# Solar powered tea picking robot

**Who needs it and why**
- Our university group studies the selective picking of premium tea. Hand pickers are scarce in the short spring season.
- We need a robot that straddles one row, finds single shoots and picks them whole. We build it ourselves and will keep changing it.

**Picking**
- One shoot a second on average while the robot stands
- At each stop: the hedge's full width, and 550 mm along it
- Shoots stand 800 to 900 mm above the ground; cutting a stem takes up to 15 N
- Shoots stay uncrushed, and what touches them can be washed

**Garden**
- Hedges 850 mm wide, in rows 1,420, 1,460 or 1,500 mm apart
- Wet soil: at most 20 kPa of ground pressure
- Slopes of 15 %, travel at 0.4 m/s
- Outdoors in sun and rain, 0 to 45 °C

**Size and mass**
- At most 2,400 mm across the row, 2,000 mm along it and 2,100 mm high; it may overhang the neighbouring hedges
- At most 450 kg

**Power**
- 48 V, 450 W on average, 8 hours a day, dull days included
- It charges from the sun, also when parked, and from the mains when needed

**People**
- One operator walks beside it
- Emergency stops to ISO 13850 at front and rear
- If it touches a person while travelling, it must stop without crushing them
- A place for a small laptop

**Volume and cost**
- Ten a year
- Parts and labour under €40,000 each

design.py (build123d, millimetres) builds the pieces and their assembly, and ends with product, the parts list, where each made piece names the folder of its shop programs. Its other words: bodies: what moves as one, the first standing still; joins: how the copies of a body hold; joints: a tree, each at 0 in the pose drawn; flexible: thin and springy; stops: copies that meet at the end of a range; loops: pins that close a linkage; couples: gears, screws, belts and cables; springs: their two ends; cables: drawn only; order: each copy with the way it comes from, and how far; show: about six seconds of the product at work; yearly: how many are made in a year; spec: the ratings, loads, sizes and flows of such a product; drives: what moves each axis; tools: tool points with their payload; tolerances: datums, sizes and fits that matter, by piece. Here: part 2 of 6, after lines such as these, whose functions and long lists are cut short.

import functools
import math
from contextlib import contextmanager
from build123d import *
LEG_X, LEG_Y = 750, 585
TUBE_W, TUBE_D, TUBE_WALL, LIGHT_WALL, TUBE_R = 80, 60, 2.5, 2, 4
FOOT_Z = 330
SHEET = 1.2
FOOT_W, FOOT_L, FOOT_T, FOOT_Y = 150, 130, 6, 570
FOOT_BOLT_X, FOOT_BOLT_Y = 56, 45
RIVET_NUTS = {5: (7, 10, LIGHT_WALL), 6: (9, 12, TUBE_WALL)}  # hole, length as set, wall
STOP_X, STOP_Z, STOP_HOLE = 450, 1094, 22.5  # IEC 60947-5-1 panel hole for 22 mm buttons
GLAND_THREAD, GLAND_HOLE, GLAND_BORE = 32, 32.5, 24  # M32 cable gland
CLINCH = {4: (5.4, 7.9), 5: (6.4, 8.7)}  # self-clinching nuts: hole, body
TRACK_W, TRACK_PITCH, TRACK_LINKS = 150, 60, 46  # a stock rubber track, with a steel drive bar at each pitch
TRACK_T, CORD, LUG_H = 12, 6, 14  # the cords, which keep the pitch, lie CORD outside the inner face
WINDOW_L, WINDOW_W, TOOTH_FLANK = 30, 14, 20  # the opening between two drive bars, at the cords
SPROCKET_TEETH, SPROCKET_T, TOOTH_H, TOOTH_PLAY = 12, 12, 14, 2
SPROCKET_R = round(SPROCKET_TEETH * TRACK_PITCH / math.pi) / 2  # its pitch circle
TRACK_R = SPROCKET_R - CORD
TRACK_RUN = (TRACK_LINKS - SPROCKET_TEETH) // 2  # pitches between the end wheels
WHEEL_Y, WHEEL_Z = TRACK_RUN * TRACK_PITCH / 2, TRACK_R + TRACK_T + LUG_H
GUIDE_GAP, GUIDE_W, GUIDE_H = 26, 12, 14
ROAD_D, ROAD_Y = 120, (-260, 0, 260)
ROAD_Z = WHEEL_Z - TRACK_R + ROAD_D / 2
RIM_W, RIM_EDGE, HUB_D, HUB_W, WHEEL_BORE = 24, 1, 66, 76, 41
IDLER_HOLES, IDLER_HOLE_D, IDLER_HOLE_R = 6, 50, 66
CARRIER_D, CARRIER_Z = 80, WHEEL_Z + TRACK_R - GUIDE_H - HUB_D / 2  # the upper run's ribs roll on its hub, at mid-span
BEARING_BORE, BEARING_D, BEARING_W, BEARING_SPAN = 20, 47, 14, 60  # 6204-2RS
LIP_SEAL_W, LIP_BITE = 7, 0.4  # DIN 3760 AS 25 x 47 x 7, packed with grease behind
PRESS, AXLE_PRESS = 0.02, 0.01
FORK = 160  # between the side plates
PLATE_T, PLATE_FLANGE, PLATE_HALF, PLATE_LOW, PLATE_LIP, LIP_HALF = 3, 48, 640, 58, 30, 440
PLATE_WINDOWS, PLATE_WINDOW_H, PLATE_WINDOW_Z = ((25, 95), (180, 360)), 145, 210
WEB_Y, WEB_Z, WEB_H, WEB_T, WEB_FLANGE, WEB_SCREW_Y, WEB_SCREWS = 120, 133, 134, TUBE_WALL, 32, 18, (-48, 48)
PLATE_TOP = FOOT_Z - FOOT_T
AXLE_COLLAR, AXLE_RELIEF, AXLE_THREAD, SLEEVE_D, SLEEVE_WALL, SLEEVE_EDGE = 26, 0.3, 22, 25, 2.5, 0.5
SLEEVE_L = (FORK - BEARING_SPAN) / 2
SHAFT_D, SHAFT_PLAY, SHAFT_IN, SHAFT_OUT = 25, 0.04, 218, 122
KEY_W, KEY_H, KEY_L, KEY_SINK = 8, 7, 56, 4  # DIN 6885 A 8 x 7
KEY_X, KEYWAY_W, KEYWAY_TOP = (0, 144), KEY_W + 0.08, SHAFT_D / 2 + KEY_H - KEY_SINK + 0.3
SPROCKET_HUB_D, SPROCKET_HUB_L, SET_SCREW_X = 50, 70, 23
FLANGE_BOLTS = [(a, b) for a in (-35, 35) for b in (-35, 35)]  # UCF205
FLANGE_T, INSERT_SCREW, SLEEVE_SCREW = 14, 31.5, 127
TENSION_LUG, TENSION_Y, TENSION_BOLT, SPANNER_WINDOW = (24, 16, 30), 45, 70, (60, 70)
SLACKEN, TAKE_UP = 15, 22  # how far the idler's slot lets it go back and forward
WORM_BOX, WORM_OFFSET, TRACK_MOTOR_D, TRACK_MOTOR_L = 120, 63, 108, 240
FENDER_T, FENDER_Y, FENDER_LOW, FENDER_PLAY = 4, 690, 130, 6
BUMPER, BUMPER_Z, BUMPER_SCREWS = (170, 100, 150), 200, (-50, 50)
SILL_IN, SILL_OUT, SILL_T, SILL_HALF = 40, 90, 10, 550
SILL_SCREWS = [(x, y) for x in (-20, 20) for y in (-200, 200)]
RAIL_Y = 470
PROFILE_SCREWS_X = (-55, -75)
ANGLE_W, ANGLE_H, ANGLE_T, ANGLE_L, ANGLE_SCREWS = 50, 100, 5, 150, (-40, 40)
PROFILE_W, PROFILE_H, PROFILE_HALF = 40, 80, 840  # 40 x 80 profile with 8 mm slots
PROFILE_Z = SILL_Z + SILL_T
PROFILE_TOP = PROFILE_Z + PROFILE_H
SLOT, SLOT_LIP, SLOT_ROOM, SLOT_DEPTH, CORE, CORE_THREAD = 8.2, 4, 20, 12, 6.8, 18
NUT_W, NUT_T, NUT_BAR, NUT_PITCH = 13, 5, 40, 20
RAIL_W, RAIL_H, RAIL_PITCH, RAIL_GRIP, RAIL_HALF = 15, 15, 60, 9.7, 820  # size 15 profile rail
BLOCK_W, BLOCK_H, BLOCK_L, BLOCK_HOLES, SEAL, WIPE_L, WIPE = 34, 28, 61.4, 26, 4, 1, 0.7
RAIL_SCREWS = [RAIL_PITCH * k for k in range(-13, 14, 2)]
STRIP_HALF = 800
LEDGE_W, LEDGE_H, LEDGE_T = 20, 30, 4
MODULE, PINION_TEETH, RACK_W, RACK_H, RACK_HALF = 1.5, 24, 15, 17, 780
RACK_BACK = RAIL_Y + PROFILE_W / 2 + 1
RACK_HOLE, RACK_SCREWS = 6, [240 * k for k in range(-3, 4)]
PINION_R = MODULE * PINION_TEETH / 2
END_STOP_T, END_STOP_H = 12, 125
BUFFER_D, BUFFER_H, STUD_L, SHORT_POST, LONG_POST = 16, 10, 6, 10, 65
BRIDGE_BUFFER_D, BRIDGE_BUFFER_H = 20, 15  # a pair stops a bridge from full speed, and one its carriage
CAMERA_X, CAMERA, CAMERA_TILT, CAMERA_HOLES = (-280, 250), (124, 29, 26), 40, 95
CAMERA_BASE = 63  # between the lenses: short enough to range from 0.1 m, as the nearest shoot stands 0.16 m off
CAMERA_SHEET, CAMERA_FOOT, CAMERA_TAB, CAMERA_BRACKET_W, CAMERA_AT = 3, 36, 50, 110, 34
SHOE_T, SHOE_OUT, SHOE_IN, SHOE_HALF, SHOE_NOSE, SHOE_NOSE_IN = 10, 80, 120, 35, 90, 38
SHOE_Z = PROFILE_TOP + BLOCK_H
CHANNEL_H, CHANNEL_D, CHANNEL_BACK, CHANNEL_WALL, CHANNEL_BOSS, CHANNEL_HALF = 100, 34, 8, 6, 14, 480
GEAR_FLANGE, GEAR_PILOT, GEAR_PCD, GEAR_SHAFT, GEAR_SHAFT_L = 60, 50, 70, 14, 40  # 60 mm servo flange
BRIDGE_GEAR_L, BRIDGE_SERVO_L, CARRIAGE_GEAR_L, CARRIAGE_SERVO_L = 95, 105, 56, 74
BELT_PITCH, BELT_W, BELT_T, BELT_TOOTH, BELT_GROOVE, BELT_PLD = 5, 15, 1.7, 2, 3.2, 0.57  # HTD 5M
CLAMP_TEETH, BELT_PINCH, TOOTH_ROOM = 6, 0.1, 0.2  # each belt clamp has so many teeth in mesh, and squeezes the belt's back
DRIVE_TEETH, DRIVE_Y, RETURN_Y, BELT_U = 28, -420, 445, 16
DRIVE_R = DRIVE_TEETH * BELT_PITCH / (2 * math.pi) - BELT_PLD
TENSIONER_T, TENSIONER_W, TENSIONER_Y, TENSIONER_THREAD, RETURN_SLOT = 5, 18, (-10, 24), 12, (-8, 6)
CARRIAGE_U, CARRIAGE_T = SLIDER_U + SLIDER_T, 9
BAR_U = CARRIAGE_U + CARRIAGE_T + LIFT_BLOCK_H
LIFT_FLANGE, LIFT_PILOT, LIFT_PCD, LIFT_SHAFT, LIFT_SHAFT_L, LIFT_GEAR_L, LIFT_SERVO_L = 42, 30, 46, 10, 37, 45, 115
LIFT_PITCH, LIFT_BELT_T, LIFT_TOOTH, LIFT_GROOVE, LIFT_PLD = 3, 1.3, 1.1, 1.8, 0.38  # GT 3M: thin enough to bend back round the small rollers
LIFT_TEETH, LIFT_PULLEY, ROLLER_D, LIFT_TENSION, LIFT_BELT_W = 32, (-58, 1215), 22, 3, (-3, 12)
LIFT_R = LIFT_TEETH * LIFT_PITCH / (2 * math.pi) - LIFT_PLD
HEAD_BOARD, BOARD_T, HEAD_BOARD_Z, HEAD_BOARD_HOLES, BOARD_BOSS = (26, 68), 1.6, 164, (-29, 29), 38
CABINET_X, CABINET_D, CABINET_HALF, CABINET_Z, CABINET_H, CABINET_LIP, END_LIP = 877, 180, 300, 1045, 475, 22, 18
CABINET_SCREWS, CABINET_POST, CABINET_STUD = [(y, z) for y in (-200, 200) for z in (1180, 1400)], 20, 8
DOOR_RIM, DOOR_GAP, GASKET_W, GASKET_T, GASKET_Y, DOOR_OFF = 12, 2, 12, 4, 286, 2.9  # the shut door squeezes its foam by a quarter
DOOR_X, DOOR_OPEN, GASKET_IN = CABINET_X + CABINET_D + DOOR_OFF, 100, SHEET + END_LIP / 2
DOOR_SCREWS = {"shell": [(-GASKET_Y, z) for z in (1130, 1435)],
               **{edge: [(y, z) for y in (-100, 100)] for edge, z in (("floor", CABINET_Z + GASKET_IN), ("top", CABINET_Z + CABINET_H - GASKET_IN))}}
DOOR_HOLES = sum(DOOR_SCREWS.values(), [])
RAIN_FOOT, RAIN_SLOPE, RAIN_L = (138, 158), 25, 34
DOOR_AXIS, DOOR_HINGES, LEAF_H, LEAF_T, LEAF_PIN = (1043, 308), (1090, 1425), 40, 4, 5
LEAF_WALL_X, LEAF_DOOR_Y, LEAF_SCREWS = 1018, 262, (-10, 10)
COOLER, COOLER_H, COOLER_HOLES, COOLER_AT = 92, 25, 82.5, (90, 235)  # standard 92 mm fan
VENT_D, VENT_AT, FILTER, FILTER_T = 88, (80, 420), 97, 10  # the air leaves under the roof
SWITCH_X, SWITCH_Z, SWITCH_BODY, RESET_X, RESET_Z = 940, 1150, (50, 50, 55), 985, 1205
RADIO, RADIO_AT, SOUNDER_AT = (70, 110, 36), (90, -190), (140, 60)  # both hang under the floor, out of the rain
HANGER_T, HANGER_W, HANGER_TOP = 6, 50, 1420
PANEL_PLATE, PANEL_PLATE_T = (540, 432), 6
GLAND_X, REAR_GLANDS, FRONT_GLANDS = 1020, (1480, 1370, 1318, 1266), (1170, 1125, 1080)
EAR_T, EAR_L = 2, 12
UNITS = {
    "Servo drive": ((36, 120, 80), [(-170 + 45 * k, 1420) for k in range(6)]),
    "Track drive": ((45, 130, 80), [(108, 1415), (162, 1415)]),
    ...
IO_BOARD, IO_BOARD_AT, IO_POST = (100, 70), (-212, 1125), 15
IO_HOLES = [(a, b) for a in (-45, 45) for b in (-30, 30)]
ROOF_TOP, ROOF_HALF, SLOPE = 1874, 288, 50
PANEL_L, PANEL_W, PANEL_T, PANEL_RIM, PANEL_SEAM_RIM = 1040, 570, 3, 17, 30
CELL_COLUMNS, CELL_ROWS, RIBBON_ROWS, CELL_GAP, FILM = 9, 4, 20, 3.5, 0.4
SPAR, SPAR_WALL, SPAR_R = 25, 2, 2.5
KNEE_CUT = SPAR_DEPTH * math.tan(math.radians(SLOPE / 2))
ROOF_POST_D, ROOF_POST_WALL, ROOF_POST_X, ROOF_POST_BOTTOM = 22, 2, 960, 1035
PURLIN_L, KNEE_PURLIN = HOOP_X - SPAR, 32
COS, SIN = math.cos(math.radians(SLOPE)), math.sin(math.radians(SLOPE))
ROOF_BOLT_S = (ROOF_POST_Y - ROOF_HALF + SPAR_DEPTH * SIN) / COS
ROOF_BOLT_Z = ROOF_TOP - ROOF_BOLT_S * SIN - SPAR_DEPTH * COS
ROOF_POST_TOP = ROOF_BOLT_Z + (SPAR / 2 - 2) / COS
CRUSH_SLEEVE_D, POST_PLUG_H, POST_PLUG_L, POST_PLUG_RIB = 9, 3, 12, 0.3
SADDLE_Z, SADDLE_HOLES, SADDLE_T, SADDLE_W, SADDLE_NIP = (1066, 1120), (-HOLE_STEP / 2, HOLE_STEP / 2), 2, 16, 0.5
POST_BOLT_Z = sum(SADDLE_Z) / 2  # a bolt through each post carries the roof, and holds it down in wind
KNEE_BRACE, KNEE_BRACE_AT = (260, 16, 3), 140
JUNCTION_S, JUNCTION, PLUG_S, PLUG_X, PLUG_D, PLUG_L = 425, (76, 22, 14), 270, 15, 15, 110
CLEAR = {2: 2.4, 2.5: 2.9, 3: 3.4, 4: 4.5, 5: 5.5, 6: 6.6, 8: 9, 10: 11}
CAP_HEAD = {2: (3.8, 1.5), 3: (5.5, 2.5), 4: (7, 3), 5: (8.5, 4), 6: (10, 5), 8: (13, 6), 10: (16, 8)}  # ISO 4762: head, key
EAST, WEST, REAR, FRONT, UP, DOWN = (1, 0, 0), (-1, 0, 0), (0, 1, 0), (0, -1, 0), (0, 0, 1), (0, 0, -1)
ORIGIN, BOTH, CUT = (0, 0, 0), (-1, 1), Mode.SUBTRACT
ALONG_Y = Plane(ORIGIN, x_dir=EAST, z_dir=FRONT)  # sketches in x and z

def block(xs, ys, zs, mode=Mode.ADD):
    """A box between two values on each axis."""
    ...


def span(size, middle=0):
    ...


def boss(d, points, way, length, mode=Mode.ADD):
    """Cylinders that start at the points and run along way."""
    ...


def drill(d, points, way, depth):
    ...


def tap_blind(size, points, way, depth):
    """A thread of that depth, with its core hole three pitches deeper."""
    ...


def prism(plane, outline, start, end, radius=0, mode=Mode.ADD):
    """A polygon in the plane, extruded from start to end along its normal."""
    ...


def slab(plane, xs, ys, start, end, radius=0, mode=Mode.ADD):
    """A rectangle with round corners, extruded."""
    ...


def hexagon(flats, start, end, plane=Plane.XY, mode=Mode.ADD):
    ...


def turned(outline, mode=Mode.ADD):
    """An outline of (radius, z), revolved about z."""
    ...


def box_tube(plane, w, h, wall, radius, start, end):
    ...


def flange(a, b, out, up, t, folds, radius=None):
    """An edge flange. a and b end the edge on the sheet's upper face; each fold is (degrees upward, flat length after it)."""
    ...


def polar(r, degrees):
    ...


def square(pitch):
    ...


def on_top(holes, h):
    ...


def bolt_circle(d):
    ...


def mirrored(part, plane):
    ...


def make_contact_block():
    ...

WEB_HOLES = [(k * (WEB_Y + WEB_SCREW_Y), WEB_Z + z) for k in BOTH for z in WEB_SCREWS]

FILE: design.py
@functools.cache
def make_left_track_plate():
    top, low = PLATE_TOP - 2 * PLATE_T, PLATE_LOW + 2 * PLATE_T
    half = [(LIP_HALF, low), (585, PLATE_LOW + 20), (PLATE_HALF, 200), (PLATE_HALF, top)]
    with BuildPart() as plate:
        prism(Plane.YZ, half + [(-y, z) for y, z in reversed(half)], -PLATE_T, 0)
        flange((0, -PLATE_HALF, top), (0, PLATE_HALF, top), UP, EAST, PLATE_T, [(90, PLATE_FLANGE - 2 * PLATE_T)])
        flange((0, -LIP_HALF, low), (0, LIP_HALF, low), DOWN, EAST, PLATE_T, [(90, PLATE_LIP - PLATE_T)])
        for ys in [(k * near, k * far) for k in BOTH for near, far in PLATE_WINDOWS]:
            slab(Plane.YZ, ys, span(PLATE_WINDOW_H, PLATE_WINDOW_Z), -PLATE_T, 0, 30, CUT)
        lug = TENSION_Y + TENSION_LUG[1] / 2 + 3 - WHEEL_Y
        slab(Plane.YZ, (lug, lug + SPANNER_WINDOW[0]), span(SPANNER_WINDOW[1], WHEEL_Z), -PLATE_T, 0, 10, CUT)
        drill(CLEAR[10], [(FORK / 2 - FOOT_BOLT_X, k * FOOT_Y + i * FOOT_BOLT_Y, PLATE_TOP) for k in BOTH for i in BOTH], DOWN, PLATE_T)
        drill(CLEAR[10], [(0, 0, CARRIER_Z)] + [(0, y, ROAD_Z) for y in ROAD_Y] + [(0, WHEEL_Y + a, WHEEL_Z + b) for a, b in FLANGE_BOLTS], WEST, PLATE_T)
        drill(CLEAR[6], [(0, y, z) for y, z in WEB_HOLES], WEST, PLATE_T)
        drill(SHAFT_D + 11, [(0, WHEEL_Y, WHEEL_Z)], WEST, PLATE_T)
        with BuildSketch(Plane.YZ):
            with Locations(((SLACKEN - TAKE_UP) / 2 - WHEEL_Y, WHEEL_Z)):
                SlotCenterToCenter(SLACKEN + TAKE_UP, CLEAR[10])
        extrude(amount=-PLATE_T, mode=CUT)
    return plate.part


def make_right_track_plate():
    return mirrored(make_left_track_plate(), Plane.YZ)


def make_track_web():
    """Stands between the road wheels, and keeps the two plates from swaying in a skid turn."""
    x, zs = FORK / 2 - 2 * WEB_T, span(WEB_H)
    with BuildPart() as web:
        block((-x, x), (0, WEB_T), zs)
        drill(70, [ORIGIN], REAR, WEB_T)
        for k in BOTH:
            flange((k * x, WEB_T, zs[0]), (k * x, WEB_T, zs[1]), (k, 0, 0), REAR, WEB_T, [(90, WEB_FLANGE - 2 * WEB_T)])
            drill(RIVET_NUTS[6][0], [(k * FORK / 2, WEB_SCREW_Y, z) for z in WEB_SCREWS], (-k, 0, 0), WEB_T)
    return web.part


def make_tension_lug():
    with BuildPart() as lug:
        Box(*TENSION_LUG)
        drill(8, [(0, -TENSION_LUG[1] / 2, 0)], REAR, TENSION_LUG[1])
    return lug.part


def make_track_guard():
    """Lies on the foot plate under its two outer bolts, forked round the leg. The origin is on the floor, under the track's middle."""
    xs, bolts, knee = span(FOOT_W), FOOT_Y + FOOT_BOLT_Y, FENDER_Y - 2.5 * FENDER_T
    with BuildPart() as guard:
        block(xs, (bolts - 30, knee), (FOOT_Z, FOOT_Z + FENDER_T))
        flange((xs[0], knee, FOOT_Z), (xs[1], knee, FOOT_Z), REAR, DOWN, FENDER_T, [(90, FOOT_Z - 1.5 * FENDER_T - FENDER_LOW)], 1.5 * FENDER_T)
        slab(Plane.XY, span(TUBE_W + 2 * FENDER_PLAY), span(TUBE_D + 2 * FENDER_PLAY, LEG_Y), FOOT_Z, FOOT_Z + FENDER_T, FENDER_PLAY, CUT)
        drill(CLEAR[10], [(k * FOOT_BOLT_X, bolts, FOOT_Z) for k in BOTH], UP, FENDER_T)
        drill(CLEAR[6], [(x, FENDER_Y, BUMPER_Z) for x in BUMPER_SCREWS], FRONT, FENDER_T)
    return guard.part


def make_safety_bumper():
    """Skinned foam with a chain of opening contacts, on a tapped carrier rail; z points away from the guard."""
    w, h, depth = BUMPER
    with BuildPart() as bumper:
        block(span(w), span(h), (0, depth))
        fillet(bumper.edges().filter_by(Axis.X).group_by(Axis.Z)[-1], 0.4 * h)
        drill(6, [(x, 0, 0) for x in BUMPER_SCREWS], UP, 10)
    return bumper.part


def wheel(d):
    seat, rim, hub, floor = (BEARING_D - PRESS) / 2, RIM_W / 2, HUB_W / 2, BEARING_SPAN / 2 - BEARING_W
    half = [(WHEEL_BORE / 2, floor), (seat, floor), (seat, hub - 0.5), (seat + 0.5, hub),
            (HUB_D / 2 - 1, hub), (HUB_D / 2, hub - 1), (HUB_D / 2, rim), (d / 2 - RIM_EDGE, rim), (d / 2, rim - RIM_EDGE)]
    turned(half + [(r, -z) for r, z in reversed(half)])


def make_idler_wheel():
    with BuildPart() as idler:
        wheel(2 * TRACK_R)
        with PolarLocations(IDLER_HOLE_R, IDLER_HOLES):
            Cylinder(IDLER_HOLE_D / 2, RIM_W, mode=CUT)
    return idler.part


def make_road_wheel():
    with BuildPart() as roller:
        wheel(ROAD_D)
    return roller.part


def make_carrier_roller():
    with BuildPart() as roller:
        wheel(CARRIER_D)
    return roller.part


def make_axle():
    seat, collar, end = (BEARING_BORE + AXLE_PRESS) / 2, BEARING_SPAN / 2 - BEARING_W, FORK / 2
    lead = (BEARING_BORE - AXLE_RELIEF) / 2
    half = [(AXLE_COLLAR / 2, collar), (seat, collar), (seat, BEARING_SPAN / 2), (lead, BEARING_SPAN / 2 + 1), (lead, end - 1), (lead - 1, end), (0, end)]
    with BuildPart() as axle:
        turned(half + [(r, -z) for r, z in reversed(half)])
        for k in BOTH:
            tap_blind(10, [(0, 0, k * end)], (0, 0, -k), AXLE_THREAD)
    return axle.part


def make_axle_sleeve():
    with BuildPart() as sleeve:
        boss(SLEEVE_D, [ORIGIN], UP, SLEEVE_L)
        chamfer(sleeve.edges().filter_by(GeomType.CIRCLE), SLEEVE_EDGE)
        drill(SLEEVE_D - 2 * SLEEVE_WALL, [ORIGIN], UP, SLEEVE_L)
    return sleeve.part


def make_bearing_inner_ring():
    with BuildPart() as ring:
        boss(28.6, [ORIGIN], UP, BEARING_W)
        drill(BEARING_BORE, [ORIGIN], UP, BEARING_W)
    return ring.part


def make_bearing_outer_ring():
    with BuildPart() as ring:
        boss(BEARING_D, [ORIGIN], UP, BEARING_W)
        drill(28.7, [ORIGIN], UP, BEARING_W)
    return ring.part


def make_lip_seal():
    """Its lip has its free size: the sleeve spreads it."""
    outside, shaft = BEARING_D / 2, SLEEVE_D / 2
    with BuildPart() as seal:
        turned([(outside, 0), (outside, LIP_SEAL_W), (shaft + 0.5, LIP_SEAL_W), (shaft + 1, 4), (shaft - LIP_BITE, 2), (shaft + 1, 0.5), (shaft + 2.5, 0.5),
                (shaft + 2.5, LIP_SEAL_W - 2), (outside - 2, LIP_SEAL_W - 2), (outside - 2, 0)])
    return seal.part


def tooth_flank(pitch_r, thick, pressure, radii):
    """Points of an involute flank, as (radius, degrees from the tooth's middle)."""
    base = pitch_r * math.cos(math.radians(pressure))
    involute = lambda r: math.sqrt(max(r * r / base**2 - 1, 0)) - math.acos(min(base / r, 1))
    return [(r, math.degrees(thick / 2 / pitch_r + involute(pitch_r) - involute(r))) for r in radii]


def make_sprocket():
    """The track lies on its root circle, and its teeth pass right through between the drive bars."""
    flank = tooth_flank(SPROCKET_R, WINDOW_L - TOOTH_PLAY, TOOTH_FLANK, (TRACK_R, SPROCKET_R, TRACK_R + TOOTH_H))
    (_, root), (tip_r, tip), pitch = flank[0], flank[-1], 360 / SPROCKET_TEETH
    with BuildPart() as sprocket:
        with BuildSketch():
            with BuildLine():
                for at in [pitch * n for n in range(SPROCKET_TEETH)]:
                    for k in BOTH:
                        ThreePointArc(*[polar(r, at + k * a) for r, a in flank])
                    CenterArc(ORIGIN, tip_r, at - tip, 2 * tip)
                    CenterArc(ORIGIN, TRACK_R, at + root, pitch - 2 * root)
            make_face()
            with PolarLocations(66, 6):
                Circle(22, mode=CUT)
            Circle(SPROCKET_HUB_D / 2 + 0.05, mode=CUT)
        extrude(amount=SPROCKET_T / 2, both=True)
    return sprocket.part


def make_sprocket_hub():
    with BuildPart() as hub:
        Cylinder(SPROCKET_HUB_D / 2, SPROCKET_HUB_L)
        Cylinder(SHAFT_D / 2, SPROCKET_HUB_L, mode=CUT)
        block((0, KEYWAY_TOP), span(KEYWAY_W), span(SPROCKET_HUB_L), CUT)
        drill(8, [(SPROCKET_HUB_D / 2, 0, k * SET_SCREW_X) for k in BOTH], WEST, SPROCKET_HUB_D / 2 - SHAFT_D / 2)
    return hub.part


def key_outline(z, depth, mode):
    with BuildSketch(Plane.YZ.offset(SHAFT_D / 2 - KEY_SINK), mode=Mode.PRIVATE) as outline:
        with Locations((0, z)):
            SlotOverall(KEY_L, KEY_W, rotation=90)
    extrude(outline.sketch, amount=depth, mode=mode)


def make_sprocket_shaft():
    r = (SHAFT_D - SHAFT_PLAY) / 2
    with BuildPart() as shaft:
        turned([(0, -SHAFT_OUT), (r - 1, -SHAFT_OUT), (r, 1 - SHAFT_OUT), (r, SHAFT_IN - 1), (r - 1, SHAFT_IN), (0, SHAFT_IN)])
        for z in KEY_X:
            key_outline(z, KEY_H, CUT)
    return shaft.part


def make_key():
    with BuildPart() as key:
        key_outline(0, KEY_H, Mode.ADD)
    return key.part


def make_flange_bearing():
    with BuildPart() as housing:
        slab(Plane.XY, span(95), span(95), 0, FLANGE_T, 12)
        boss(68, [ORIGIN], UP, 27)
        drill(34.1, [ORIGIN], UP, 27)
        drill(12, [(a, b, 0) for a, b in FLANGE_BOLTS], UP, FLANGE_T)
    return housing.part


def make_flange_bearing_insert():
    with BuildPart() as insert:
        boss(34, [(0, 0, 2)], UP, 34)
        drill(SHAFT_D, [(0, 0, 2)], UP, 34)
        drill(6, [(0, 0, INSERT_SCREW)], EAST, 17)
    return insert.part


def make_track_gearmotor():
    """Worm reducer with its motor and brake; z is the output axis, the motor lies along -x."""
    half = WORM_BOX / 2
    with BuildPart() as unit:
        slab(Plane.XY, (-half, half), (-half, half), -half, half, 14)
        boss(70, [(half, WORM_OFFSET, 0)], WEST, WORM_BOX + 10)
        boss(TRACK_MOTOR_D, [(-half - 10, WORM_OFFSET, 0)], WEST, TRACK_MOTOR_L - 50)
        boss(90, [(-half - 10, WORM_OFFSET, 0)], WEST, TRACK_MOTOR_L)
        block((-half - 90, -half - 30), (WORM_OFFSET, WORM_OFFSET + 70), span(56))
        drill(40.1, [(0, 0, -half)], UP, WORM_BOX)
        for k in BOTH:
            drill(10, [(a, b, k * half) for a, b in FLANGE_BOLTS], (0, 0, -k), 20)
    return unit.part


def make_gearmotor_hollow_shaft():
    with BuildPart() as sleeve:
        boss(40, [(0, 0, 1)], UP, WORM_BOX + 13)
        drill(SHAFT_D, [ORIGIN], UP, WORM_BOX + 14)
        block((0, KEYWAY_TOP), span(KEY_W), (0, WORM_BOX + 14), CUT)
        drill(6, [(0, 0, SLEEVE_SCREW)], WEST, 20)
    return sleeve.part


def make_rubber_track():
    """x runs along the track and z across it; a drive bar lies under each lug, with a window to the next."""
    def stations(shift):
        """A place at each pitch round the loop, with x pointing out of it."""
        runs = [Location(((k + shift) * TRACK_PITCH * side - WHEEL_Y * side, -side * TRACK_R, 0), (0, 0, -90 * side)) for side in BOTH for k in range(TRACK_RUN)]
        turns = [(side, 360 / SPROCKET_TEETH * (k + shift) - 90 * side) for side in BOTH for k in range(SPROCKET_TEETH // 2)]
        return runs + [Location((side * WHEEL_Y + polar(TRACK_R, a)[0], polar(TRACK_R, a)[1], 0), (0, 0, a)) for side, a in turns]

    with BuildPart() as track:
        with BuildSketch() as band:
            SlotCenterToCenter(2 * WHEEL_Y, 2 * (TRACK_R + TRACK_T))
            with Locations(*stations(0.5)):
                Polygon((TRACK_T - 3, -14), (TRACK_T + LUG_H - 0.4, -9), (TRACK_T + LUG_H, 0), (TRACK_T + LUG_H - 0.4, 9), (TRACK_T - 3, 14), align=None)
            SlotCenterToCenter(2 * WHEEL_Y, 2 * TRACK_R, mode=CUT)
        extrude(amount=TRACK_W / 2, both=True)
        for k in BOTH:
            with BuildSketch(Plane.XY.offset(k * GUIDE_GAP / 2)):
                SlotCenterToCenter(2 * WHEEL_Y, 2 * TRACK_R + 2)
                SlotCenterToCenter(2 * WHEEL_Y, 2 * (TRACK_R - GUIDE_H), mode=CUT)
            extrude(amount=k * GUIDE_W)
        face = [(out, WINDOW_L / 2 - (out - CORD) * math.tan(math.radians(TOOTH_FLANK))) for out in (TRACK_T + 1, -3)]
        with BuildSketch():
            with Locations(*stations(0)):
                Polygon(*face, *[(x, -y) for x, y in reversed(face)], align=None)
        extrude(amount=WINDOW_W / 2, both=True, mode=CUT)
    return track.part


# ================================================================ Cabinet
COOLER_SCREWS, VENT_SCREWS = ([(u + a, v + b) for a, b in square(COOLER_HOLES)] for u, v in (COOLER_AT, VENT_AT))
HINGE_SCREWS = [z + dz for z in DOOR_HINGES for dz in LEAF_SCREWS]
RADIO_SCREWS = [(RADIO_AT[0], y) for y in span(RADIO[1] + EAR_L, RADIO_AT[1])]


def make_cabinet_shell():
    """Back and both sides; the origin is at the foot of the back."""
    y, (vent_x, vent_z) = CABINET_HALF - 2 * SHEET, VENT_AT
    with BuildPart() as shell:
        block((0, SHEET), (-y, y), (0, CABINET_H))
        for k, glands in zip(BOTH, (FRONT_GLANDS, REAR_GLANDS)):
            flange((SHEET, k * y, 0), (SHEET, k * y, CABINET_H), (0, k, 0), EAST, SHEET, [(90, CABINET_D - 4 * SHEET), (90, CABINET_LIP)])
            drill(GLAND_HOLE, [(GLAND_X - CABINET_X, k * CABINET_HALF, z - CABINET_Z) for z in glands], (0, -k, 0), SHEET)
        drill(STOP_HOLE, [(x - CABINET_X, CABINET_HALF, z - CABINET_Z) for x, z in ((SWITCH_X, SWITCH_Z), (RESET_X, RESET_Z))], FRONT, SHEET)
        drill(CLINCH[4][0], [(LEAF_WALL_X - CABINET_X, CABINET_HALF, z - CABINET_Z) for z in HINGE_SCREWS], FRONT, SHEET)
        drill(VENT_D, [(vent_x, -CABINET_HALF, vent_z)], REAR, SHEET)
        drill(CLEAR[4], [(x, -CABINET_HALF, z) for x, z in VENT_SCREWS], REAR, SHEET)
        drill(CLEAR[6], [(0, v, z - CABINET_Z) for v, z in CABINET_SCREWS], EAST, SHEET)
        drill(CLINCH[5][0], [(CABINET_D, v, z - CABINET_Z) for v, z in DOOR_SCREWS["shell"]], WEST, SHEET)
    return shell.part


def cabinet_end():
    """Top or floor, with z pointing into the cabinet; its lip lies between the shell's, and is welded to them."""
    edge, ys = CABINET_D - 2 * SHEET, span(2 * (CABINET_HALF - 2 * SHEET - CABINET_LIP) - 0.4)
    slab(Plane.XY, (0, edge), span(2 * CABINET_HALF), -SHEET, 0, SHEET)
    flange((edge, ys[0], 0), (edge, ys[1], 0), EAST, UP, SHEET, [(90, END_LIP)])
    drill(CLINCH[5][0], [(CABINET_D, y, GASKET_IN) for y, _ in DOOR_SCREWS["top"]], WEST, SHEET)


def make_cabinet_top():
    with BuildPart() as top:
        cabinet_end()
    return top.part


def make_cabinet_floor():
    with BuildPart() as floor:
        cabinet_end()
        drill(VENT_D, [(*COOLER_AT, 0)], DOWN, SHEET)  # the fan's inlet, which also drains
        drill(CLEAR[4], on_top(COOLER_SCREWS + RADIO_SCREWS, 0), DOWN, SHEET)
        drill(STOP_HOLE, [(*SOUNDER_AT, 0)], DOWN, SHEET)
    return floor.part


def make_rain_strip():
    """Roofs the door's upper rim, and sheds the water back onto the cabinet's top."""
    ys = span(2 * CABINET_HALF)
    with BuildPart() as strip:
        block(RAIN_FOOT, ys, (0, SHEET))
        flange((RAIN_FOOT[1], ys[0], SHEET), (RAIN_FOOT[1], ys[1], SHEET), EAST, UP, SHEET, [(RAIN_SLOPE, RAIN_L)])
    return strip.part


def make_radio_receiver():
    w, length, h = RADIO
    with BuildPart() as radio:
        slab(Plane.XY, span(w), span(length), -h, 0, 6)
        block(span(30), span(length + 2 * EAR_L), (-EAR_T, 0))
        drill(CLEAR[4], [(0, y, 0) for y in span(length + EAR_L)], DOWN, EAR_T)
    return radio.part


def make_sounder():
    with BuildPart() as sounder:
        turned([(0, -14), (11, -14), (11, 0), (15, 0), (15, 18), (13, 20), (0, 20)])
    return sounder.part


def make_vent_filter():
    with BuildPart() as vent:
        slab(Plane.XY, span(FILTER), span(FILTER), 0, FILTER_T, 5)
        drill(VENT_D, [ORIGIN], UP, FILTER_T - 6)
        for y in range(-32, 33, 8):  # louvres, which shed the rain
            prism(Plane.YZ, [(y, FILTER_T - 6), (y + 5, FILTER_T - 6), (y - 1, FILTER_T), (y - 6, FILTER_T)], -34, 34, mode=CUT)
        drill(CLEAR[4], [(x, y, 0) for x, y in square(COOLER_HOLES)], UP, FILTER_T)
    return vent.part


def make_cabinet_fan():
    with BuildPart() as fan:
        slab(Plane.XY, span(COOLER), span(COOLER), 0, COOLER_H, 5)
        drill(COOLER - 4, [ORIGIN], UP, COOLER_H)
        boss(34, [(0, 0, 2)], UP, COOLER_H - 2)
        with Locations((0, 0, COOLER_H - 1.5)):
            with PolarLocations(COOLER / 3, 4, 45):
                Box(COOLER / 3, 4, 3)
        drill(CLEAR[4], [(x, y, 0) for x, y in square(COOLER_HOLES)], UP, COOLER_H)
    return fan.part


def make_main_switch():
    with BuildPart() as switch:
        slab(Plane.XY, span(SWITCH_BODY[0]), span(SWITCH_BODY[1]), -SWITCH_BODY[2], 0, 5)
        drill(22, [ORIGIN], DOWN, 15)
    return switch.part


def make_switch_handle():
    with BuildPart() as handle:
        turned([(0, -14), (11, -14), (11, 0), (20, 0), (20, 8), (16, 12), (0, 12)])
        slab(Plane.XY, span(38), span(10), 8, 30, 4)
    return handle.part


def make_reset_button():
    with BuildPart() as button:
        turned([(0, -14), (11, -14), (11, 0), (14.5, 0), (14.5, 10), (11, 10), (11, 8), (0, 8)])
    return button.part


def make_reset_contact():
    return make_contact_block()


def make_cabinet_door():
    """Its four rims lap the cabinet; the origin is the middle of its inner face."""
    y, z, middle = CABINET_HALF + DOOR_GAP - SHEET, CABINET_H / 2 + DOOR_GAP, CABINET_Z + CABINET_H / 2
    with BuildPart() as door:
        block((0, SHEET), (-y, y), (-z, z))
        for k in BOTH:
            flange((0, k * y, -z), (0, k * y, z), (0, k, 0), WEST, SHEET, [(90, DOOR_RIM)])
            flange((0, -y, k * z), (0, y, k * z), (0, 0, k), WEST, SHEET, [(90, DOOR_RIM)])
        drill(CLEAR[5], [(0, v, h - middle) for v, h in DOOR_HOLES], EAST, SHEET)
        drill(CLEAR[4], [(0, LEAF_DOOR_Y, h - middle) for h in HINGE_SCREWS], EAST, SHEET)
    return door.part


def make_door_gasket():
    w, h = 2 * GASKET_Y, CABINET_H - 2 * GASKET_IN
    with BuildPart() as gasket:
        slab(Plane.YZ, span(w + GASKET_W), span(h + GASKET_W), -GASKET_T, 0)
        slab(Plane.YZ, span(w - GASKET_W), span(h - GASKET_W), -GASKET_T, 0, mode=CUT)
        drill(CLEAR[5], [(0, y, z - CABINET_Z - CABINET_H / 2) for y, z in DOOR_HOLES], WEST, GASKET_T)
    return gasket.part


def make_wall_leaf():
    """The fixed half of a door hinge, with its pin and the lug that stops the door; the origin is on the pin."""
    wall, end = CABINET_HALF - DOOR_AXIS[1], LEAF_WALL_X - DOOR_AXIS[0] - 10
    stop = Plane(ORIGIN, x_dir=(*polar(1, DOOR_OPEN), 0), z_dir=UP)
    with BuildPart() as leaf:
        block((end, -LEAF_PIN), (wall, wall + LEAF_T), span(LEAF_H))
        prism(Plane.XY, [(-12, wall), (0, wall), (0, 0), (-4, 4), (-12, 4)], *span(LEAF_H))
        slab(stop, (0, 11), (LEAF_T / 2, 8), *span(LEAF_H))
        Cylinder(LEAF_PIN, LEAF_H)
        Cylinder(LEAF_PIN + 0.5, LEAF_H / 2 + 0.2, mode=CUT)
        Cylinder(LEAF_PIN / 2, LEAF_H)
        drill(CLEAR[4], [(end + 10, wall, z) for z in LEAF_SCREWS], REAR, LEAF_T)
    return leaf.part


def make_door_leaf():
    face, screw = DOOR_X + SHEET - DOOR_AXIS[0], LEAF_DOOR_Y - DOOR_AXIS[1]
    with BuildPart() as leaf:
        Cylinder(LEAF_PIN, LEAF_H / 2)
        block((0, face + LEAF_T), span(LEAF_T), span(LEAF_H / 2))
        block((face, face + LEAF_T), (screw - 10, LEAF_T / 2), span(LEAF_H))
        Cylinder(LEAF_PIN / 2 + 0.05, LEAF_H, mode=CUT)
        drill(CLEAR[4], [(face, screw, z) for z in LEAF_SCREWS], EAST, LEAF_T)
    return leaf.part


def make_cabinet_hanger():
    """The origin is on the sill, over the side beam's middle."""
    knee, rise = CABINET_X - LEG_X - 2.5 * HANGER_T, HANGER_TOP - PROFILE_Z - 2.5 * HANGER_T
    with BuildPart() as hanger:
        block((-35, knee), span(HANGER_W), (0, HANGER_T))
        flange((knee, -HANGER_W / 2, HANGER_T), (knee, HANGER_W / 2, HANGER_T), EAST, UP, HANGER_T, [(90, rise)], 1.5 * HANGER_T)
        drill(CLEAR[6], [(x, 0, 0) for x in {x for x, _ in SILL_SCREWS}], UP, HANGER_T)
        drill(6, [(CABINET_X - LEG_X, 0, z - PROFILE_Z) for z in {z for _, z in CABINET_SCREWS}], WEST, HANGER_T)
    return hanger.part


def unit_ears(size):
    return [(0, k * (size[1] + EAR_L) / 2) for k in BOTH]

UNIT_SCREWS = [(y + a, z + b) for size, places in UNITS.values() for y, z in places for a, b in unit_ears(size)]
IO_SCREWS = [(IO_BOARD_AT[0] + a, IO_BOARD_AT[1] + b) for a, b in IO_HOLES]


def make_mounting_plate():
    middle = CABINET_Z + CABINET_H / 2
    with BuildPart() as plate:
        slab(Plane.YZ, span(PANEL_PLATE[0]), span(PANEL_PLATE[1]), 0, PANEL_PLATE_T, 5)
        for d, holes in ((CLEAR[6], CABINET_SCREWS), (4, UNIT_SCREWS), (3, IO_SCREWS)):
            drill(d, [(0, y, z - middle) for y, z in holes], EAST, PANEL_PLATE_T)
    return plate.part


def cabinet_unit(name, fins=0):
    """A boxed unit with two ears and a terminal strip at each end of its face."""
    w, h, depth = size = UNITS[name][0]
    with BuildPart() as unit:
        block((0, depth - 8), span(w), span(h))
        block((0, EAR_T), span(min(w, 30)), span(h + 2 * EAR_L))
        for k in BOTH:
            block((0, depth), span(w - 8), span(12, k * (h / 2 - 10)))
        for k in range(fins):
            block((0, depth), span(2, (k + 0.5) * w / fins - w / 2), span(h - 44))
        drill(CLEAR[4], [(0, y, z) for y, z in unit_ears(size)], EAST, EAR_T)
    return unit.part


def make_servo_drive():
    return cabinet_unit("Servo drive", 3)


def make_track_drive():
    return cabinet_unit("Track drive", 4)


def make_charge_tracker():
    return cabinet_unit("Charge tracker")


def make_vision_computer():
    return cabinet_unit("Vision computer", 12)


def make_logic_converter():
    return cabinet_unit("Logic converter", 6)


def make_servo_converter():
    return cabinet_unit("Servo converter", 5)


def make_main_breaker():
    return cabinet_unit("Main breaker", 1)


def make_contactor():
    return cabinet_unit("Contactor")


def make_safety_relay():
    return cabinet_unit("Safety relay")


def make_terminal_block():
    return cabinet_unit("Terminal block")


def make_fuse_block():
    return cabinet_unit("Fuse block", 2)


def make_charge_fuse_block():
    return cabinet_unit("Charge fuse block", 3)


def make_solar_isolator():
    return cabinet_unit("Solar isolator", 1)


def make_precharge_relay():
    return cabinet_unit("Precharge relay")


def make_io_board():
    with BuildPart() as board:
        block(span(IO_BOARD[0]), span(IO_BOARD[1]), (0, BOARD_T))
        drill(3.2, [(x, y, 0) for x, y in IO_HOLES], UP, BOARD_T)
    return board.part


# ================================================================ Roof
def spar(start, end, mitres=(0, 0)):
    """Square tube along x; a mitre lengthens its upper side."""
    box_tube(Plane.YZ, SPAR, SPAR, SPAR_WALL, SPAR_R, start - SPAR, end + SPAR)
    a, b = (SPAR * math.tan(math.radians(m)) for m in mitres)
    prism(ALONG_Y, [(start + a, -SPAR), (end - b, -SPAR), (end + b, SPAR), (start - a, SPAR)], -SPAR, SPAR, mode=Mode.INTERSECT)


def make_ridge_bar():
    with BuildPart() as bar:
        spar(KNEE_CUT - ROOF_HALF, ROOF_HALF - KNEE_CUT, (SLOPE / 2, SLOPE / 2))
    return bar.part


def make_middle_rafter():
    with BuildPart() as rafter:
        spar(KNEE_CUT, PANEL_W, (SLOPE / 2, 0))
    return rafter.part


def make_end_rafter():
    with BuildPart() as rafter:
        add(make_middle_rafter())
        drill(CRUSH_SLEEVE_D + 0.1, [(ROOF_BOLT_S, -SPAR / 2, 0)], REAR, SPAR)
    return rafter.part


def make_crush_sleeve():
    with BuildPart() as sleeve:
        boss(CRUSH_SLEEVE_D, [ORIGIN], UP, SPAR)
        drill(6.4, [ORIGIN], UP, SPAR)
    return sleeve.part


def make_purlin():
    with BuildPart() as purlin:
        spar(*span(PURLIN_L))
        drill(3.4, [(0, 0, -SPAR / 2)], UP, SPAR_WALL)  # vent
    return purlin.part


def make_knee_brace():
    with BuildPart() as brace:
        Box(*KNEE_BRACE)
    return brace.part


def make_roof_post():
    length, lean = ROOF_POST_TOP - ROOF_POST_BOTTOM, ROOF_POST_D * SIN / COS
    with BuildPart() as post:
        boss(ROOF_POST_D, [ORIGIN], UP, length + lean)
        drill(ROOF_POST_D - 2 * ROOF_POST_WALL, [ORIGIN], UP, length + lean)
        prism(Plane.YZ, [(-ROOF_POST_D, length + lean), (ROOF_POST_D, length - lean), (ROOF_POST_D, length + lean)], -ROOF_POST_D, ROOF_POST_D, mode=CUT)
        drill(CLEAR[6], [(-ROOF_POST_D / 2, 0, ROOF_BOLT_Z - ROOF_POST_BOTTOM)], EAST, ROOF_POST_D)
        drill(CLEAR[6], [(0, -ROOF_POST_D / 2, POST_BOLT_Z - ROOF_POST_BOTTOM)], REAR, ROOF_POST_D)
    return post.part


def make_post_plug():
    with BuildPart() as plug:
        bore = ROOF_POST_D / 2 - ROOF_POST_WALL
        ribs = [(bore + out, z + rise) for z in (2, 5, 8) for out, rise in ((0, 0), (POST_PLUG_RIB, 0), (POST_PLUG_RIB, 1.5), (0, 2))]
        turned([(0, -POST_PLUG_H), (ROOF_POST_D / 2 - 2, -POST_PLUG_H), (ROOF_POST_D / 2, 0), (bore, 0), *ribs, (bore, POST_PLUG_L), (bore - 2, POST_PLUG_L), (bore - 2, 0), (0, 0)])
        drill(3, [ORIGIN], DOWN, POST_PLUG_H)  # drain
    return plug.part


def make_saddle_clip():
    """The pipe lies on z = 0 and runs along y; the ears stand clear, so that their screws nip it."""
    r = ROOF_POST_D / 2
    with BuildPart() as clip:
        boss(2 * (r + SADDLE_T), [(0, -SADDLE_W / 2, r)], REAR, SADDLE_W)
        block(span(2 * (r + SADDLE_T)), span(SADDLE_W), (0, r))
        block(span(60), span(SADDLE_W), (0, SADDLE_NIP + SADDLE_T))
        drill(2 * r, [(0, -SADDLE_W / 2, r)], REAR, SADDLE_W)
        block(span(2 * r), span(SADDLE_W), (-SADDLE_T, r), CUT)
        block(span(60), span(SADDLE_W), (-SADDLE_T, SADDLE_NIP), CUT)
        drill(CLEAR[4], [(x, 0, SADDLE_NIP) for x in SADDLE_HOLES], UP, SADDLE_T)
    return clip.part


CELL_FIELD = (PANEL_SEAM_RIM, PANEL_L - PANEL_RIM), span(PANEL_W - 2 * PANEL_RIM)


def make_solar_panel():
    """The laminate round the cells: its rim, the gaps between the cells, and the ribbons on the sunny side."""
    length, width = (b - a for a, b in CELL_FIELD)
    with BuildPart() as panel:
        slab(Plane.XY, (0.5, PANEL_L), span(PANEL_W), -PANEL_T, 0, 8)
        block(*CELL_FIELD, (FILM - PANEL_T, -FILM), CUT)
        for rows, z in ((RIBBON_ROWS, -FILM / 2), (CELL_ROWS, FILM / 2 - PANEL_T)):
            with Locations((sum(CELL_FIELD[0]) / 2, 0, z)):
                with GridLocations(length / CELL_COLUMNS, width / rows, CELL_COLUMNS, rows):
                    Box(length / CELL_COLUMNS - CELL_GAP, width / rows - CELL_GAP, FILM, mode=CUT)
    return panel.part


def make_solar_cells():
    with BuildPart() as cells:
        block(*CELL_FIELD, (FILM - PANEL_T, -FILM))
    return cells.part


def make_junction_box():
    with BuildPart() as box:
        slab(Plane.XY, span(JUNCTION[0]), span(JUNCTION[1]), 0, JUNCTION[2], 4)
    return box.part


def make_solar_plug():
    """A mated MC4 pair on its adhesive clip."""
    with BuildPart() as plug:
        boss(PLUG_D, [(0, -PLUG_L / 2, 9)], REAR, PLUG_L)
        boss(PLUG_D + 2, [(0, y, 9) for y in (-PLUG_L / 2 + 4, PLUG_L / 2 - 24)], REAR, 20)
        block(span(12), span(24), (0, 6))
    return plug.part


# ================================================================ Cross rails
def make_sill():
    with BuildPart() as sill:
        block((-SILL_OUT, SILL_IN), span(2 * SILL_HALF), (0, SILL_T))
        drill(CLEAR[6], [(x, y, 0) for x, y in SILL_SCREWS] + [(x, k * RAIL_Y, 0) for x in PROFILE_SCREWS_X for k in BOTH], UP, SILL_T)
    return sill.part


def make_sill_bracket():
    with BuildPart() as bracket:
        block((-ANGLE_W, 0), span(ANGLE_L), (-ANGLE_T, 0))
        block((-ANGLE_T, 0), span(ANGLE_L), (-ANGLE_H, 0))
        drill(CLEAR[6], [(x + TUBE_W / 2, 0, 0) for x in PROFILE_SCREWS_X], DOWN, ANGLE_T)
        drill(CLEAR[6], [(0, y, -TUBE_D / 2) for y in ANGLE_SCREWS], WEST, ANGLE_T)
    return bracket.part


PROFILE_CORES = [k * PROFILE_H / 4 for k in BOTH]


def profile_section():
    face, floor = PROFILE_W / 2, PROFILE_W / 2 - SLOT_DEPTH
    slot = [(face + 1, SLOT / 2), (face - SLOT_LIP, SLOT / 2), (face - SLOT_LIP, SLOT_ROOM / 2), (floor + 6, SLOT_ROOM / 2), (floor, 4)]
    void = [(17, 7), (13, 7), (6, 14), (-6, 14), (-13, 7), (-17, 7)]
    with BuildSketch(Plane.YZ, mode=Mode.PRIVATE) as section:
        RectangleRounded(PROFILE_W, PROFILE_H, 3)
        for z in PROFILE_CORES:
            with Locations(*[Location((0, z), angle) for angle in (0, math.copysign(90, z), 180)]):
                Polygon(*slot, *[(a, -b) for a, b in reversed(slot)], align=None, mode=CUT)
            with Locations((0, z)):
                Circle(CORE / 2, mode=CUT)
        with Locations(*[(a * (PROFILE_W / 2 - 5), b * (PROFILE_H / 2 - 5)) for a in BOTH for b in BOTH]):
            RectangleRounded(6, 6, 1, mode=CUT)
        Polygon(*void, *[(-a, -b) for a, b in void], align=None, mode=CUT)
    return section.sketch


def make_cross_profile():
    with BuildPart() as profile:
        extrude(profile_section(), amount=PROFILE_HALF, both=True)
        for k in BOTH:
            drill(8, [(k * PROFILE_HALF, 0, z) for z in PROFILE_CORES], (-k, 0, 0), CORE_THREAD)
    return profile.part


def make_nut_strip():
    with BuildPart() as strip:
        block(span(2 * STRIP_HALF), span(NUT_W), (-NUT_T, 0))
        drill(4, [(x, 0, 0) for x in RAIL_SCREWS], DOWN, NUT_T)
    return strip.part


def make_nut_bar():
    with BuildPart() as bar:
        block(span(NUT_BAR), span(NUT_W), (0, NUT_T))
        drill(6, [(x, 0, 0) for x in span(NUT_PITCH)], UP, NUT_T)
    return bar.part


def rail_outline(w, h, play=0.0):
    """A profile rail with a ball groove on each side."""
    x, groove, at = w / 2 + play, w / 10, h * 0.62
    half = [(x, -play), (x, at - groove), (x - groove, at), (x, at + groove), (x, h + play)]
    return half + [(-a, b) for a, b in reversed(half)]


def rail(w, h, length, holes, size, grip):
    prism(Plane.YZ, rail_outline(w, h), *span(length))
    drill(CLEAR[size], [(x, 0, 0) for x in holes], UP, h)
    drill(CAP_HEAD[size][0] + 0.5, [(x, 0, grip) for x in holes], UP, h)


def guide_block(rail_w, rail_h, w, h, length, holes=(), size=0, depth=0):
    """The origin is on the rail's seat."""
    block(span(length), span(w), (rail_h * 0.3, h))
    prism(Plane.YZ, rail_outline(rail_w, rail_h, 0.03), *span(length), mode=CUT)
    if holes:
        drill(size, [(x, y, h) for x, y in holes], DOWN, depth)


def make_cross_rail():
    with BuildPart() as guide:
        rail(RAIL_W, RAIL_H, 2 * RAIL_HALF, [RAIL_PITCH * k for k in range(-13, 14)], 4, RAIL_GRIP)
    return guide.part


def make_bridge_block():
    with BuildPart() as guide:
        guide_block(RAIL_W, RAIL_H, BLOCK_W, BLOCK_H, BLOCK_L - 2 * SEAL, square(BLOCK_HOLES), 4, 5)
    return guide.part


def make_block_seal():
    """Both end wipers, joined under the block. Their thin lips have their free shape: the rail bends them back."""
    with BuildPart() as seal:
        block(span(BLOCK_L), span(BLOCK_W - 1), (RAIL_H * 0.2, BLOCK_H - 1))
        block(span(BLOCK_L - 2 * SEAL), span(BLOCK_W), (RAIL_H * 0.3, BLOCK_H), CUT)
        prism(Plane.YZ, rail_outline(RAIL_W, RAIL_H, -WIPE), *span(BLOCK_L), mode=CUT)
        prism(Plane.YZ, rail_outline(RAIL_W, RAIL_H, 0.03), *span(BLOCK_L - 2 * WIPE_L), mode=CUT)
    return seal.part


def make_rack_ledge():
    """The origin is on the profile's upper front edge."""
    with BuildPart() as ledge:
        block(span(2 * STRIP_HALF), (-LEDGE_W, 0), (-LEDGE_T, 0))
        block(span(2 * STRIP_HALF), (-LEDGE_T, 0), (-LEDGE_H, 0))
        drill(CLEAR[4], [(x, 0, -PROFILE_H / 4) for x in RAIL_SCREWS], FRONT, LEDGE_T)
        drill(4, [(x, RAIL_Y + PROFILE_W / 2 - RACK_BACK - RACK_HOLE, 0) for x in RACK_SCREWS], DOWN, LEDGE_T)
    return ledge.part


RACK_PITCH, FLANK, BACKLASH = math.pi * MODULE, math.tan(math.radians(20)), 0.1


def make_rack():
    """Module 1.5; a gap lies at x = 0."""
    line, count = MODULE - RACK_H, int(RACK_HALF / RACK_PITCH)
    gap = [(k * (RACK_PITCH / 4 + BACKLASH / 2 - rise * FLANK), line + rise) for k, rise in ((-1, -MODULE), (-1, 1.25 * MODULE), (1, 1.25 * MODULE), (1, -MODULE))]
    teeth = [(x + k * RACK_PITCH, y) for k in range(-count, count + 1) for x, y in gap]
    with BuildPart() as rack:
        prism(Plane.XY, [(RACK_HALF, -RACK_H), (RACK_HALF, 0), (-RACK_HALF, 0), (-RACK_HALF, -RACK_H), *teeth], 0, RACK_W)
        drill(CLEAR[4], [(x, -RACK_HOLE, 0) for x in RACK_SCREWS], UP, RACK_W)
        drill(7.5, [(x, -RACK_HOLE, 10) for x in RACK_SCREWS], UP, RACK_W)
    return rack.part


def make_end_stop():
    with BuildPart() as stop:
        block((-END_STOP_T, 0), span(PROFILE_W), (0, END_STOP_H))
        drill(CLEAR[8], [(0, 0, PROFILE_H / 2 + z) for z in PROFILE_CORES], WEST, END_STOP_T)
        drill(4, [(0, 0, SHOE_Z + SHOE_T / 2 - PROFILE_Z)], WEST, END_STOP_T)
    return stop.part


def stud_buffer(d, h):
    with BuildPart() as buffer:
        turned([(0, -STUD_L), (2, -STUD_L), (2, 0), (d / 2, 0), (d / 2, h - 1), (d / 2 - 1, h), (0, h)])
    return buffer.part


def make_buffer():
    return stud_buffer(BUFFER_D, BUFFER_H)


def make_bridge_buffer():
    return stud_buffer(BRIDGE_BUFFER_D, BRIDGE_BUFFER_H)


def standoff(size, length, stud=STUD_L):
    with BuildPart() as post:
        hexagon(min(2 * size, 10), 0, length)
        boss(size, [ORIGIN], DOWN, stud)
        drill(size, [(0, 0, length)], DOWN, 8)
    return post.part


def make_short_standoff():
    return standoff(4, SHORT_POST)


def make_long_standoff():
    return standoff(4, LONG_POST)


def make_board_standoff():
    return standoff(3, IO_POST)


def make_cabinet_standoff():
    return standoff(6, CABINET_POST, CABINET_STUD)


# The camera's seat on its bracket, from the middle of the profile's underside
CAMERA_WAY = Vector(0, -math.cos(math.radians(CAMERA_TILT)), -math.sin(math.radians(CAMERA_TILT)))
CAMERA_DOWN = Vector(0, -CAMERA_WAY.Z, CAMERA_WAY.Y)
CAMERA_SEAT = Vector(0, CAMERA_FOOT / 2, -2 * CAMERA_SHEET) - CAMERA_WAY * CAMERA_SHEET + CAMERA_DOWN * CAMERA_AT
CAMERA_SCREWS = [CAMERA_SEAT + Vector(x, 0, 0) - CAMERA_WAY * CAMERA_SHEET for x in span(CAMERA_HOLES)]


def make_camera_bracket():
    xs, edge = span(CAMERA_BRACKET_W), CAMERA_FOOT / 2
    with BuildPart() as bracket:
        block(xs, span(CAMERA_FOOT), (-CAMERA_SHEET, 0))
        flange((xs[0], edge, -CAMERA_SHEET), (xs[1], edge, -CAMERA_SHEET), REAR, DOWN, CAMERA_SHEET, [(90 - CAMERA_TILT, CAMERA_TAB)])
        drill(CLEAR[6], [(x, 0, 0) for x in span(NUT_PITCH)], DOWN, CAMERA_SHEET)
        drill(CLEAR[4], CAMERA_SCREWS, CAMERA_WAY, CAMERA_SHEET)
    return bracket.part


def make_stereo_camera():
    with BuildPart() as camera:
        slab(Plane.XY, span(CAMERA[0]), span(CAMERA[1]), 0, CAMERA[2], 12)
        drill(11, [(x, 0, CAMERA[2]) for x in span(CAMERA_BASE)], DOWN, 1.5)
        drill(4, [(x, 0, 0) for x in span(CAMERA_HOLES)], UP, 6)
    return camera.part


# ================================================================ Servos, pulleys and belts
def gearhead(side, length, pilot, pcd, shaft, size):
    """Planetary gearhead; its face lies on z = 0 and its shaft points to -z."""
    with BuildPart() as head:
        slab(Plane.XY, span(side), span(side), 0, 14, side / 12)
        boss(side - 2, [ORIGIN], UP, length)
        slab(Plane.XY, span(side), span(side), length - side / 3, length, side / 12)
        boss(pilot - 0.04, [ORIGIN], DOWN, 3)
        drill(shaft + 0.08, [(0, 0, -3)], UP, 28)
        drill(size, [(x, y, 0) for x, y in bolt_circle(pcd)], UP, 10)
    return head.part


def servo_motor(side, length):
    with BuildPart() as motor:
        slab(Plane.XY, span(side), span(side), 0, length - 22, side / 8)
        slab(Plane.XY, span(side - 4), span(side - 4), length - 22, length, side / 5)
        for z in (length - 40, length - 11):  # power and encoder sockets
            block(span(16), (0, side / 2 + 8), span(14, z))
    return motor.part


def gear_shaft(d, length):
    with BuildPart() as shaft:
        turned([(0, -length), (d / 2 - 0.5, -length), (d / 2, 0.5 - length), (d / 2, 24.9), (0, 24.9)])
        block((0, d / 2 + 2), span(d / 3), (1 - length, -8))  # parallel key
    return shaft.part


def keyed_bore(d, start, end, screw_at, hub):
    drill(d + 0.02, [(0, 0, start)], UP, end - start)
    block((0, d / 2 + 2.2), span(d / 3), (start, end), CUT)
    drill(4, [(hub / 2, 0, screw_at)], WEST, (hub - d) / 2)


def make_bridge_gearhead():
    return gearhead(GEAR_FLANGE, BRIDGE_GEAR_L, GEAR_PILOT, GEAR_PCD, GEAR_SHAFT, 5)


def make_bridge_servo():
    return servo_motor(GEAR_FLANGE, BRIDGE_SERVO_L)


def make_bridge_gear_shaft():
    return gear_shaft(GEAR_SHAFT, GEAR_SHAFT_L)


def make_carriage_gearhead():
    return gearhead(GEAR_FLANGE, CARRIAGE_GEAR_L, GEAR_PILOT, GEAR_PCD, GEAR_SHAFT, 5)


def make_carriage_servo():
    return servo_motor(GEAR_FLANGE, CARRIAGE_SERVO_L)


def make_carriage_gear_shaft():
    return gear_shaft(GEAR_SHAFT, GEAR_SHAFT_L)


def make_lift_gearhead():
    return gearhead(LIFT_FLANGE, LIFT_GEAR_L, LIFT_PILOT, LIFT_PCD, LIFT_SHAFT, 3)


def make_lift_servo():
    return servo_motor(LIFT_FLANGE - 2, LIFT_SERVO_L)


def make_lift_gear_shaft():
    return gear_shaft(LIFT_SHAFT, LIFT_SHAFT_L)


# Pinion and pulleys are drawn on their gearhead's axis, from its face
PINION_Z, PINION_HUB = PROFILE_TOP + 1 - SHOE_Z - SHOE_T, 28
PINION_SCREW = PINION_Z + RACK_W + 5
DRIVE_SCREW, DRIVE_HUB = -BELT_U - BELT_W - 5.5, 28
LIFT_BELT_AT = BAR_U - CARRIAGE_U + LIFT_BELT_W[0]
LIFT_SCREW, LIFT_HUB = 5.5 - LIFT_BELT_AT, 24


def make_pinion():
    flank = tooth_flank(PINION_R, RACK_PITCH / 2 - BACKLASH, 20, [PINION_R + MODULE * k for k in (-1.25, -0.65, -0.1, 0.45, 1)])
    tooth = [(r, -a) for r, a in flank] + flank[::-1]
    with BuildPart() as pinion:
        prism(Plane.XY, [polar(r, a + 360 * k / PINION_TEETH) for k in range(PINION_TEETH) for r, a in tooth], PINION_Z, PINION_Z + RACK_W)
        boss(PINION_HUB, [(0, 0, PINION_Z + RACK_W)], UP, 10)
        keyed_bore(GEAR_SHAFT, PINION_Z, 0, PINION_SCREW, PINION_HUB)
    return pinion.part


def pulley(teeth, radius, belt_at, groove=BELT_GROOVE, tooth=BELT_TOOTH):
    """A flanged pulley under a belt that starts belt_at below z = 0."""
    top, bottom = 0.5 - belt_at, -belt_at - BELT_W - 0.5
    with BuildSketch(Plane.XY.offset(bottom), mode=Mode.PRIVATE) as rim:
        Circle(radius)
        with PolarLocations(radius + groove / 2 - tooth - TOOTH_ROOM, teeth):
            Circle(groove / 2, mode=CUT)
    extrude(rim.sketch, amount=top - bottom)
    boss(2 * radius + 5.4, [(0, 0, top), (0, 0, bottom - 1.2)], UP, 1.2)


def belt_grooves(plane, pitch, groove, tooth, width):
    """Room for a belt's teeth: it runs along the plane's x, and its teeth point to -y."""
    with BuildSketch(plane, mode=Mode.PRIVATE) as grooves:
        with GridLocations(pitch, 0, CLAMP_TEETH, 1):
            SlotOverall(2 * (tooth + TOOTH_ROOM), groove, rotation=90)
        Rectangle(CLAMP_TEETH * pitch, 2 * tooth, align=(Align.CENTER, Align.MIN), mode=CUT)
    extrude(grooves.sketch, amount=width, dir=plane.z_dir, mode=CUT)


def make_carriage_pulley():
    with BuildPart() as wheel:
        pulley(DRIVE_TEETH, DRIVE_R, BELT_U)
        boss(DRIVE_HUB, [(0, 0, DRIVE_SCREW + 4)], DOWN, 8)
        keyed_bore(GEAR_SHAFT, DRIVE_SCREW - 4, 0, DRIVE_SCREW, DRIVE_HUB)
    return wheel.part


def make_lift_pulley():
    with BuildPart() as wheel:
        pulley(LIFT_TEETH, LIFT_R, LIFT_BELT_AT, LIFT_GROOVE, LIFT_TOOTH)
        boss(LIFT_HUB, [(0, 0, LIFT_SCREW + 4)], DOWN, 8)
        keyed_bore(LIFT_SHAFT, -LIFT_BELT_AT - BELT_W - 2, 0, LIFT_SCREW, LIFT_HUB)
    return wheel.part


def make_return_pulley():
    with BuildPart() as wheel:
        pulley(DRIVE_TEETH, DRIVE_R, BELT_U)
        drill(12.06, [ORIGIN], DOWN, 40)
    return wheel.part


def make_return_stud():
    seat, top, bottom = -CHANNEL_BACK - TENSIONER_T, 1.8 - BELT_U, -BELT_U - BELT_W - 1.8
    with BuildPart() as stud:
        turned([(0, 12), (4, 12), (4, seat), (10, seat), (10, top), (6, top), (6, bottom), (9, bottom), (9, bottom - 3), (0, bottom - 3)])
        hexagon(5, bottom - 3, bottom + 2, mode=CUT)
    return stud.part


def make_belt_tensioner():
    """Lies under the return stud's collar; a screw through the end cap draws it back."""
    with BuildPart() as tensioner:
        block(span(TENSIONER_T), TENSIONER_Y, span(TENSIONER_W))
        drill(CLEAR[8], [(-TENSIONER_T / 2, 0, 0)], EAST, TENSIONER_T)
        tap_blind(3, [(0, TENSIONER_Y[1], 0)], FRONT, TENSIONER_THREAD)
    return tensioner.part


ROLLER_AT = LIFT_BELT_AT - CARRIAGE_T - 1


def make_belt_roller():
    with BuildPart() as roller:
        boss(ROLLER_D, [(0, 0, ROLLER_AT)], UP, BELT_W + 2)
        drill(8.06, [(0, 0, ROLLER_AT)], UP, BELT_W + 2)
    return roller.part


def make_roller_stud():
    low, high = ROLLER_AT - 0.1, ROLLER_AT + BELT_W + 2.1
    with BuildPart() as stud:
        turned([(0, -7), (3, -7), (3, 0), (6, 0), (6, low), (4, low), (4, high), (6, high), (6, high + 3), (0, high + 3)])
        hexagon(4, high, high + 3, mode=CUT)
    return stud.part


def make_carriage_belt():
    with BuildPart() as belt:
        with BuildSketch(Plane.YZ):
            with Locations(((DRIVE_Y + RETURN_Y) / 2, 0)):
                SlotCenterToCenter(RETURN_Y - DRIVE_Y, 2 * (DRIVE_R + BELT_T))
                SlotCenterToCenter(RETURN_Y - DRIVE_Y, 2 * DRIVE_R, mode=CUT)
        extrude(amount=BELT_W / 2, both=True)
    return belt.part
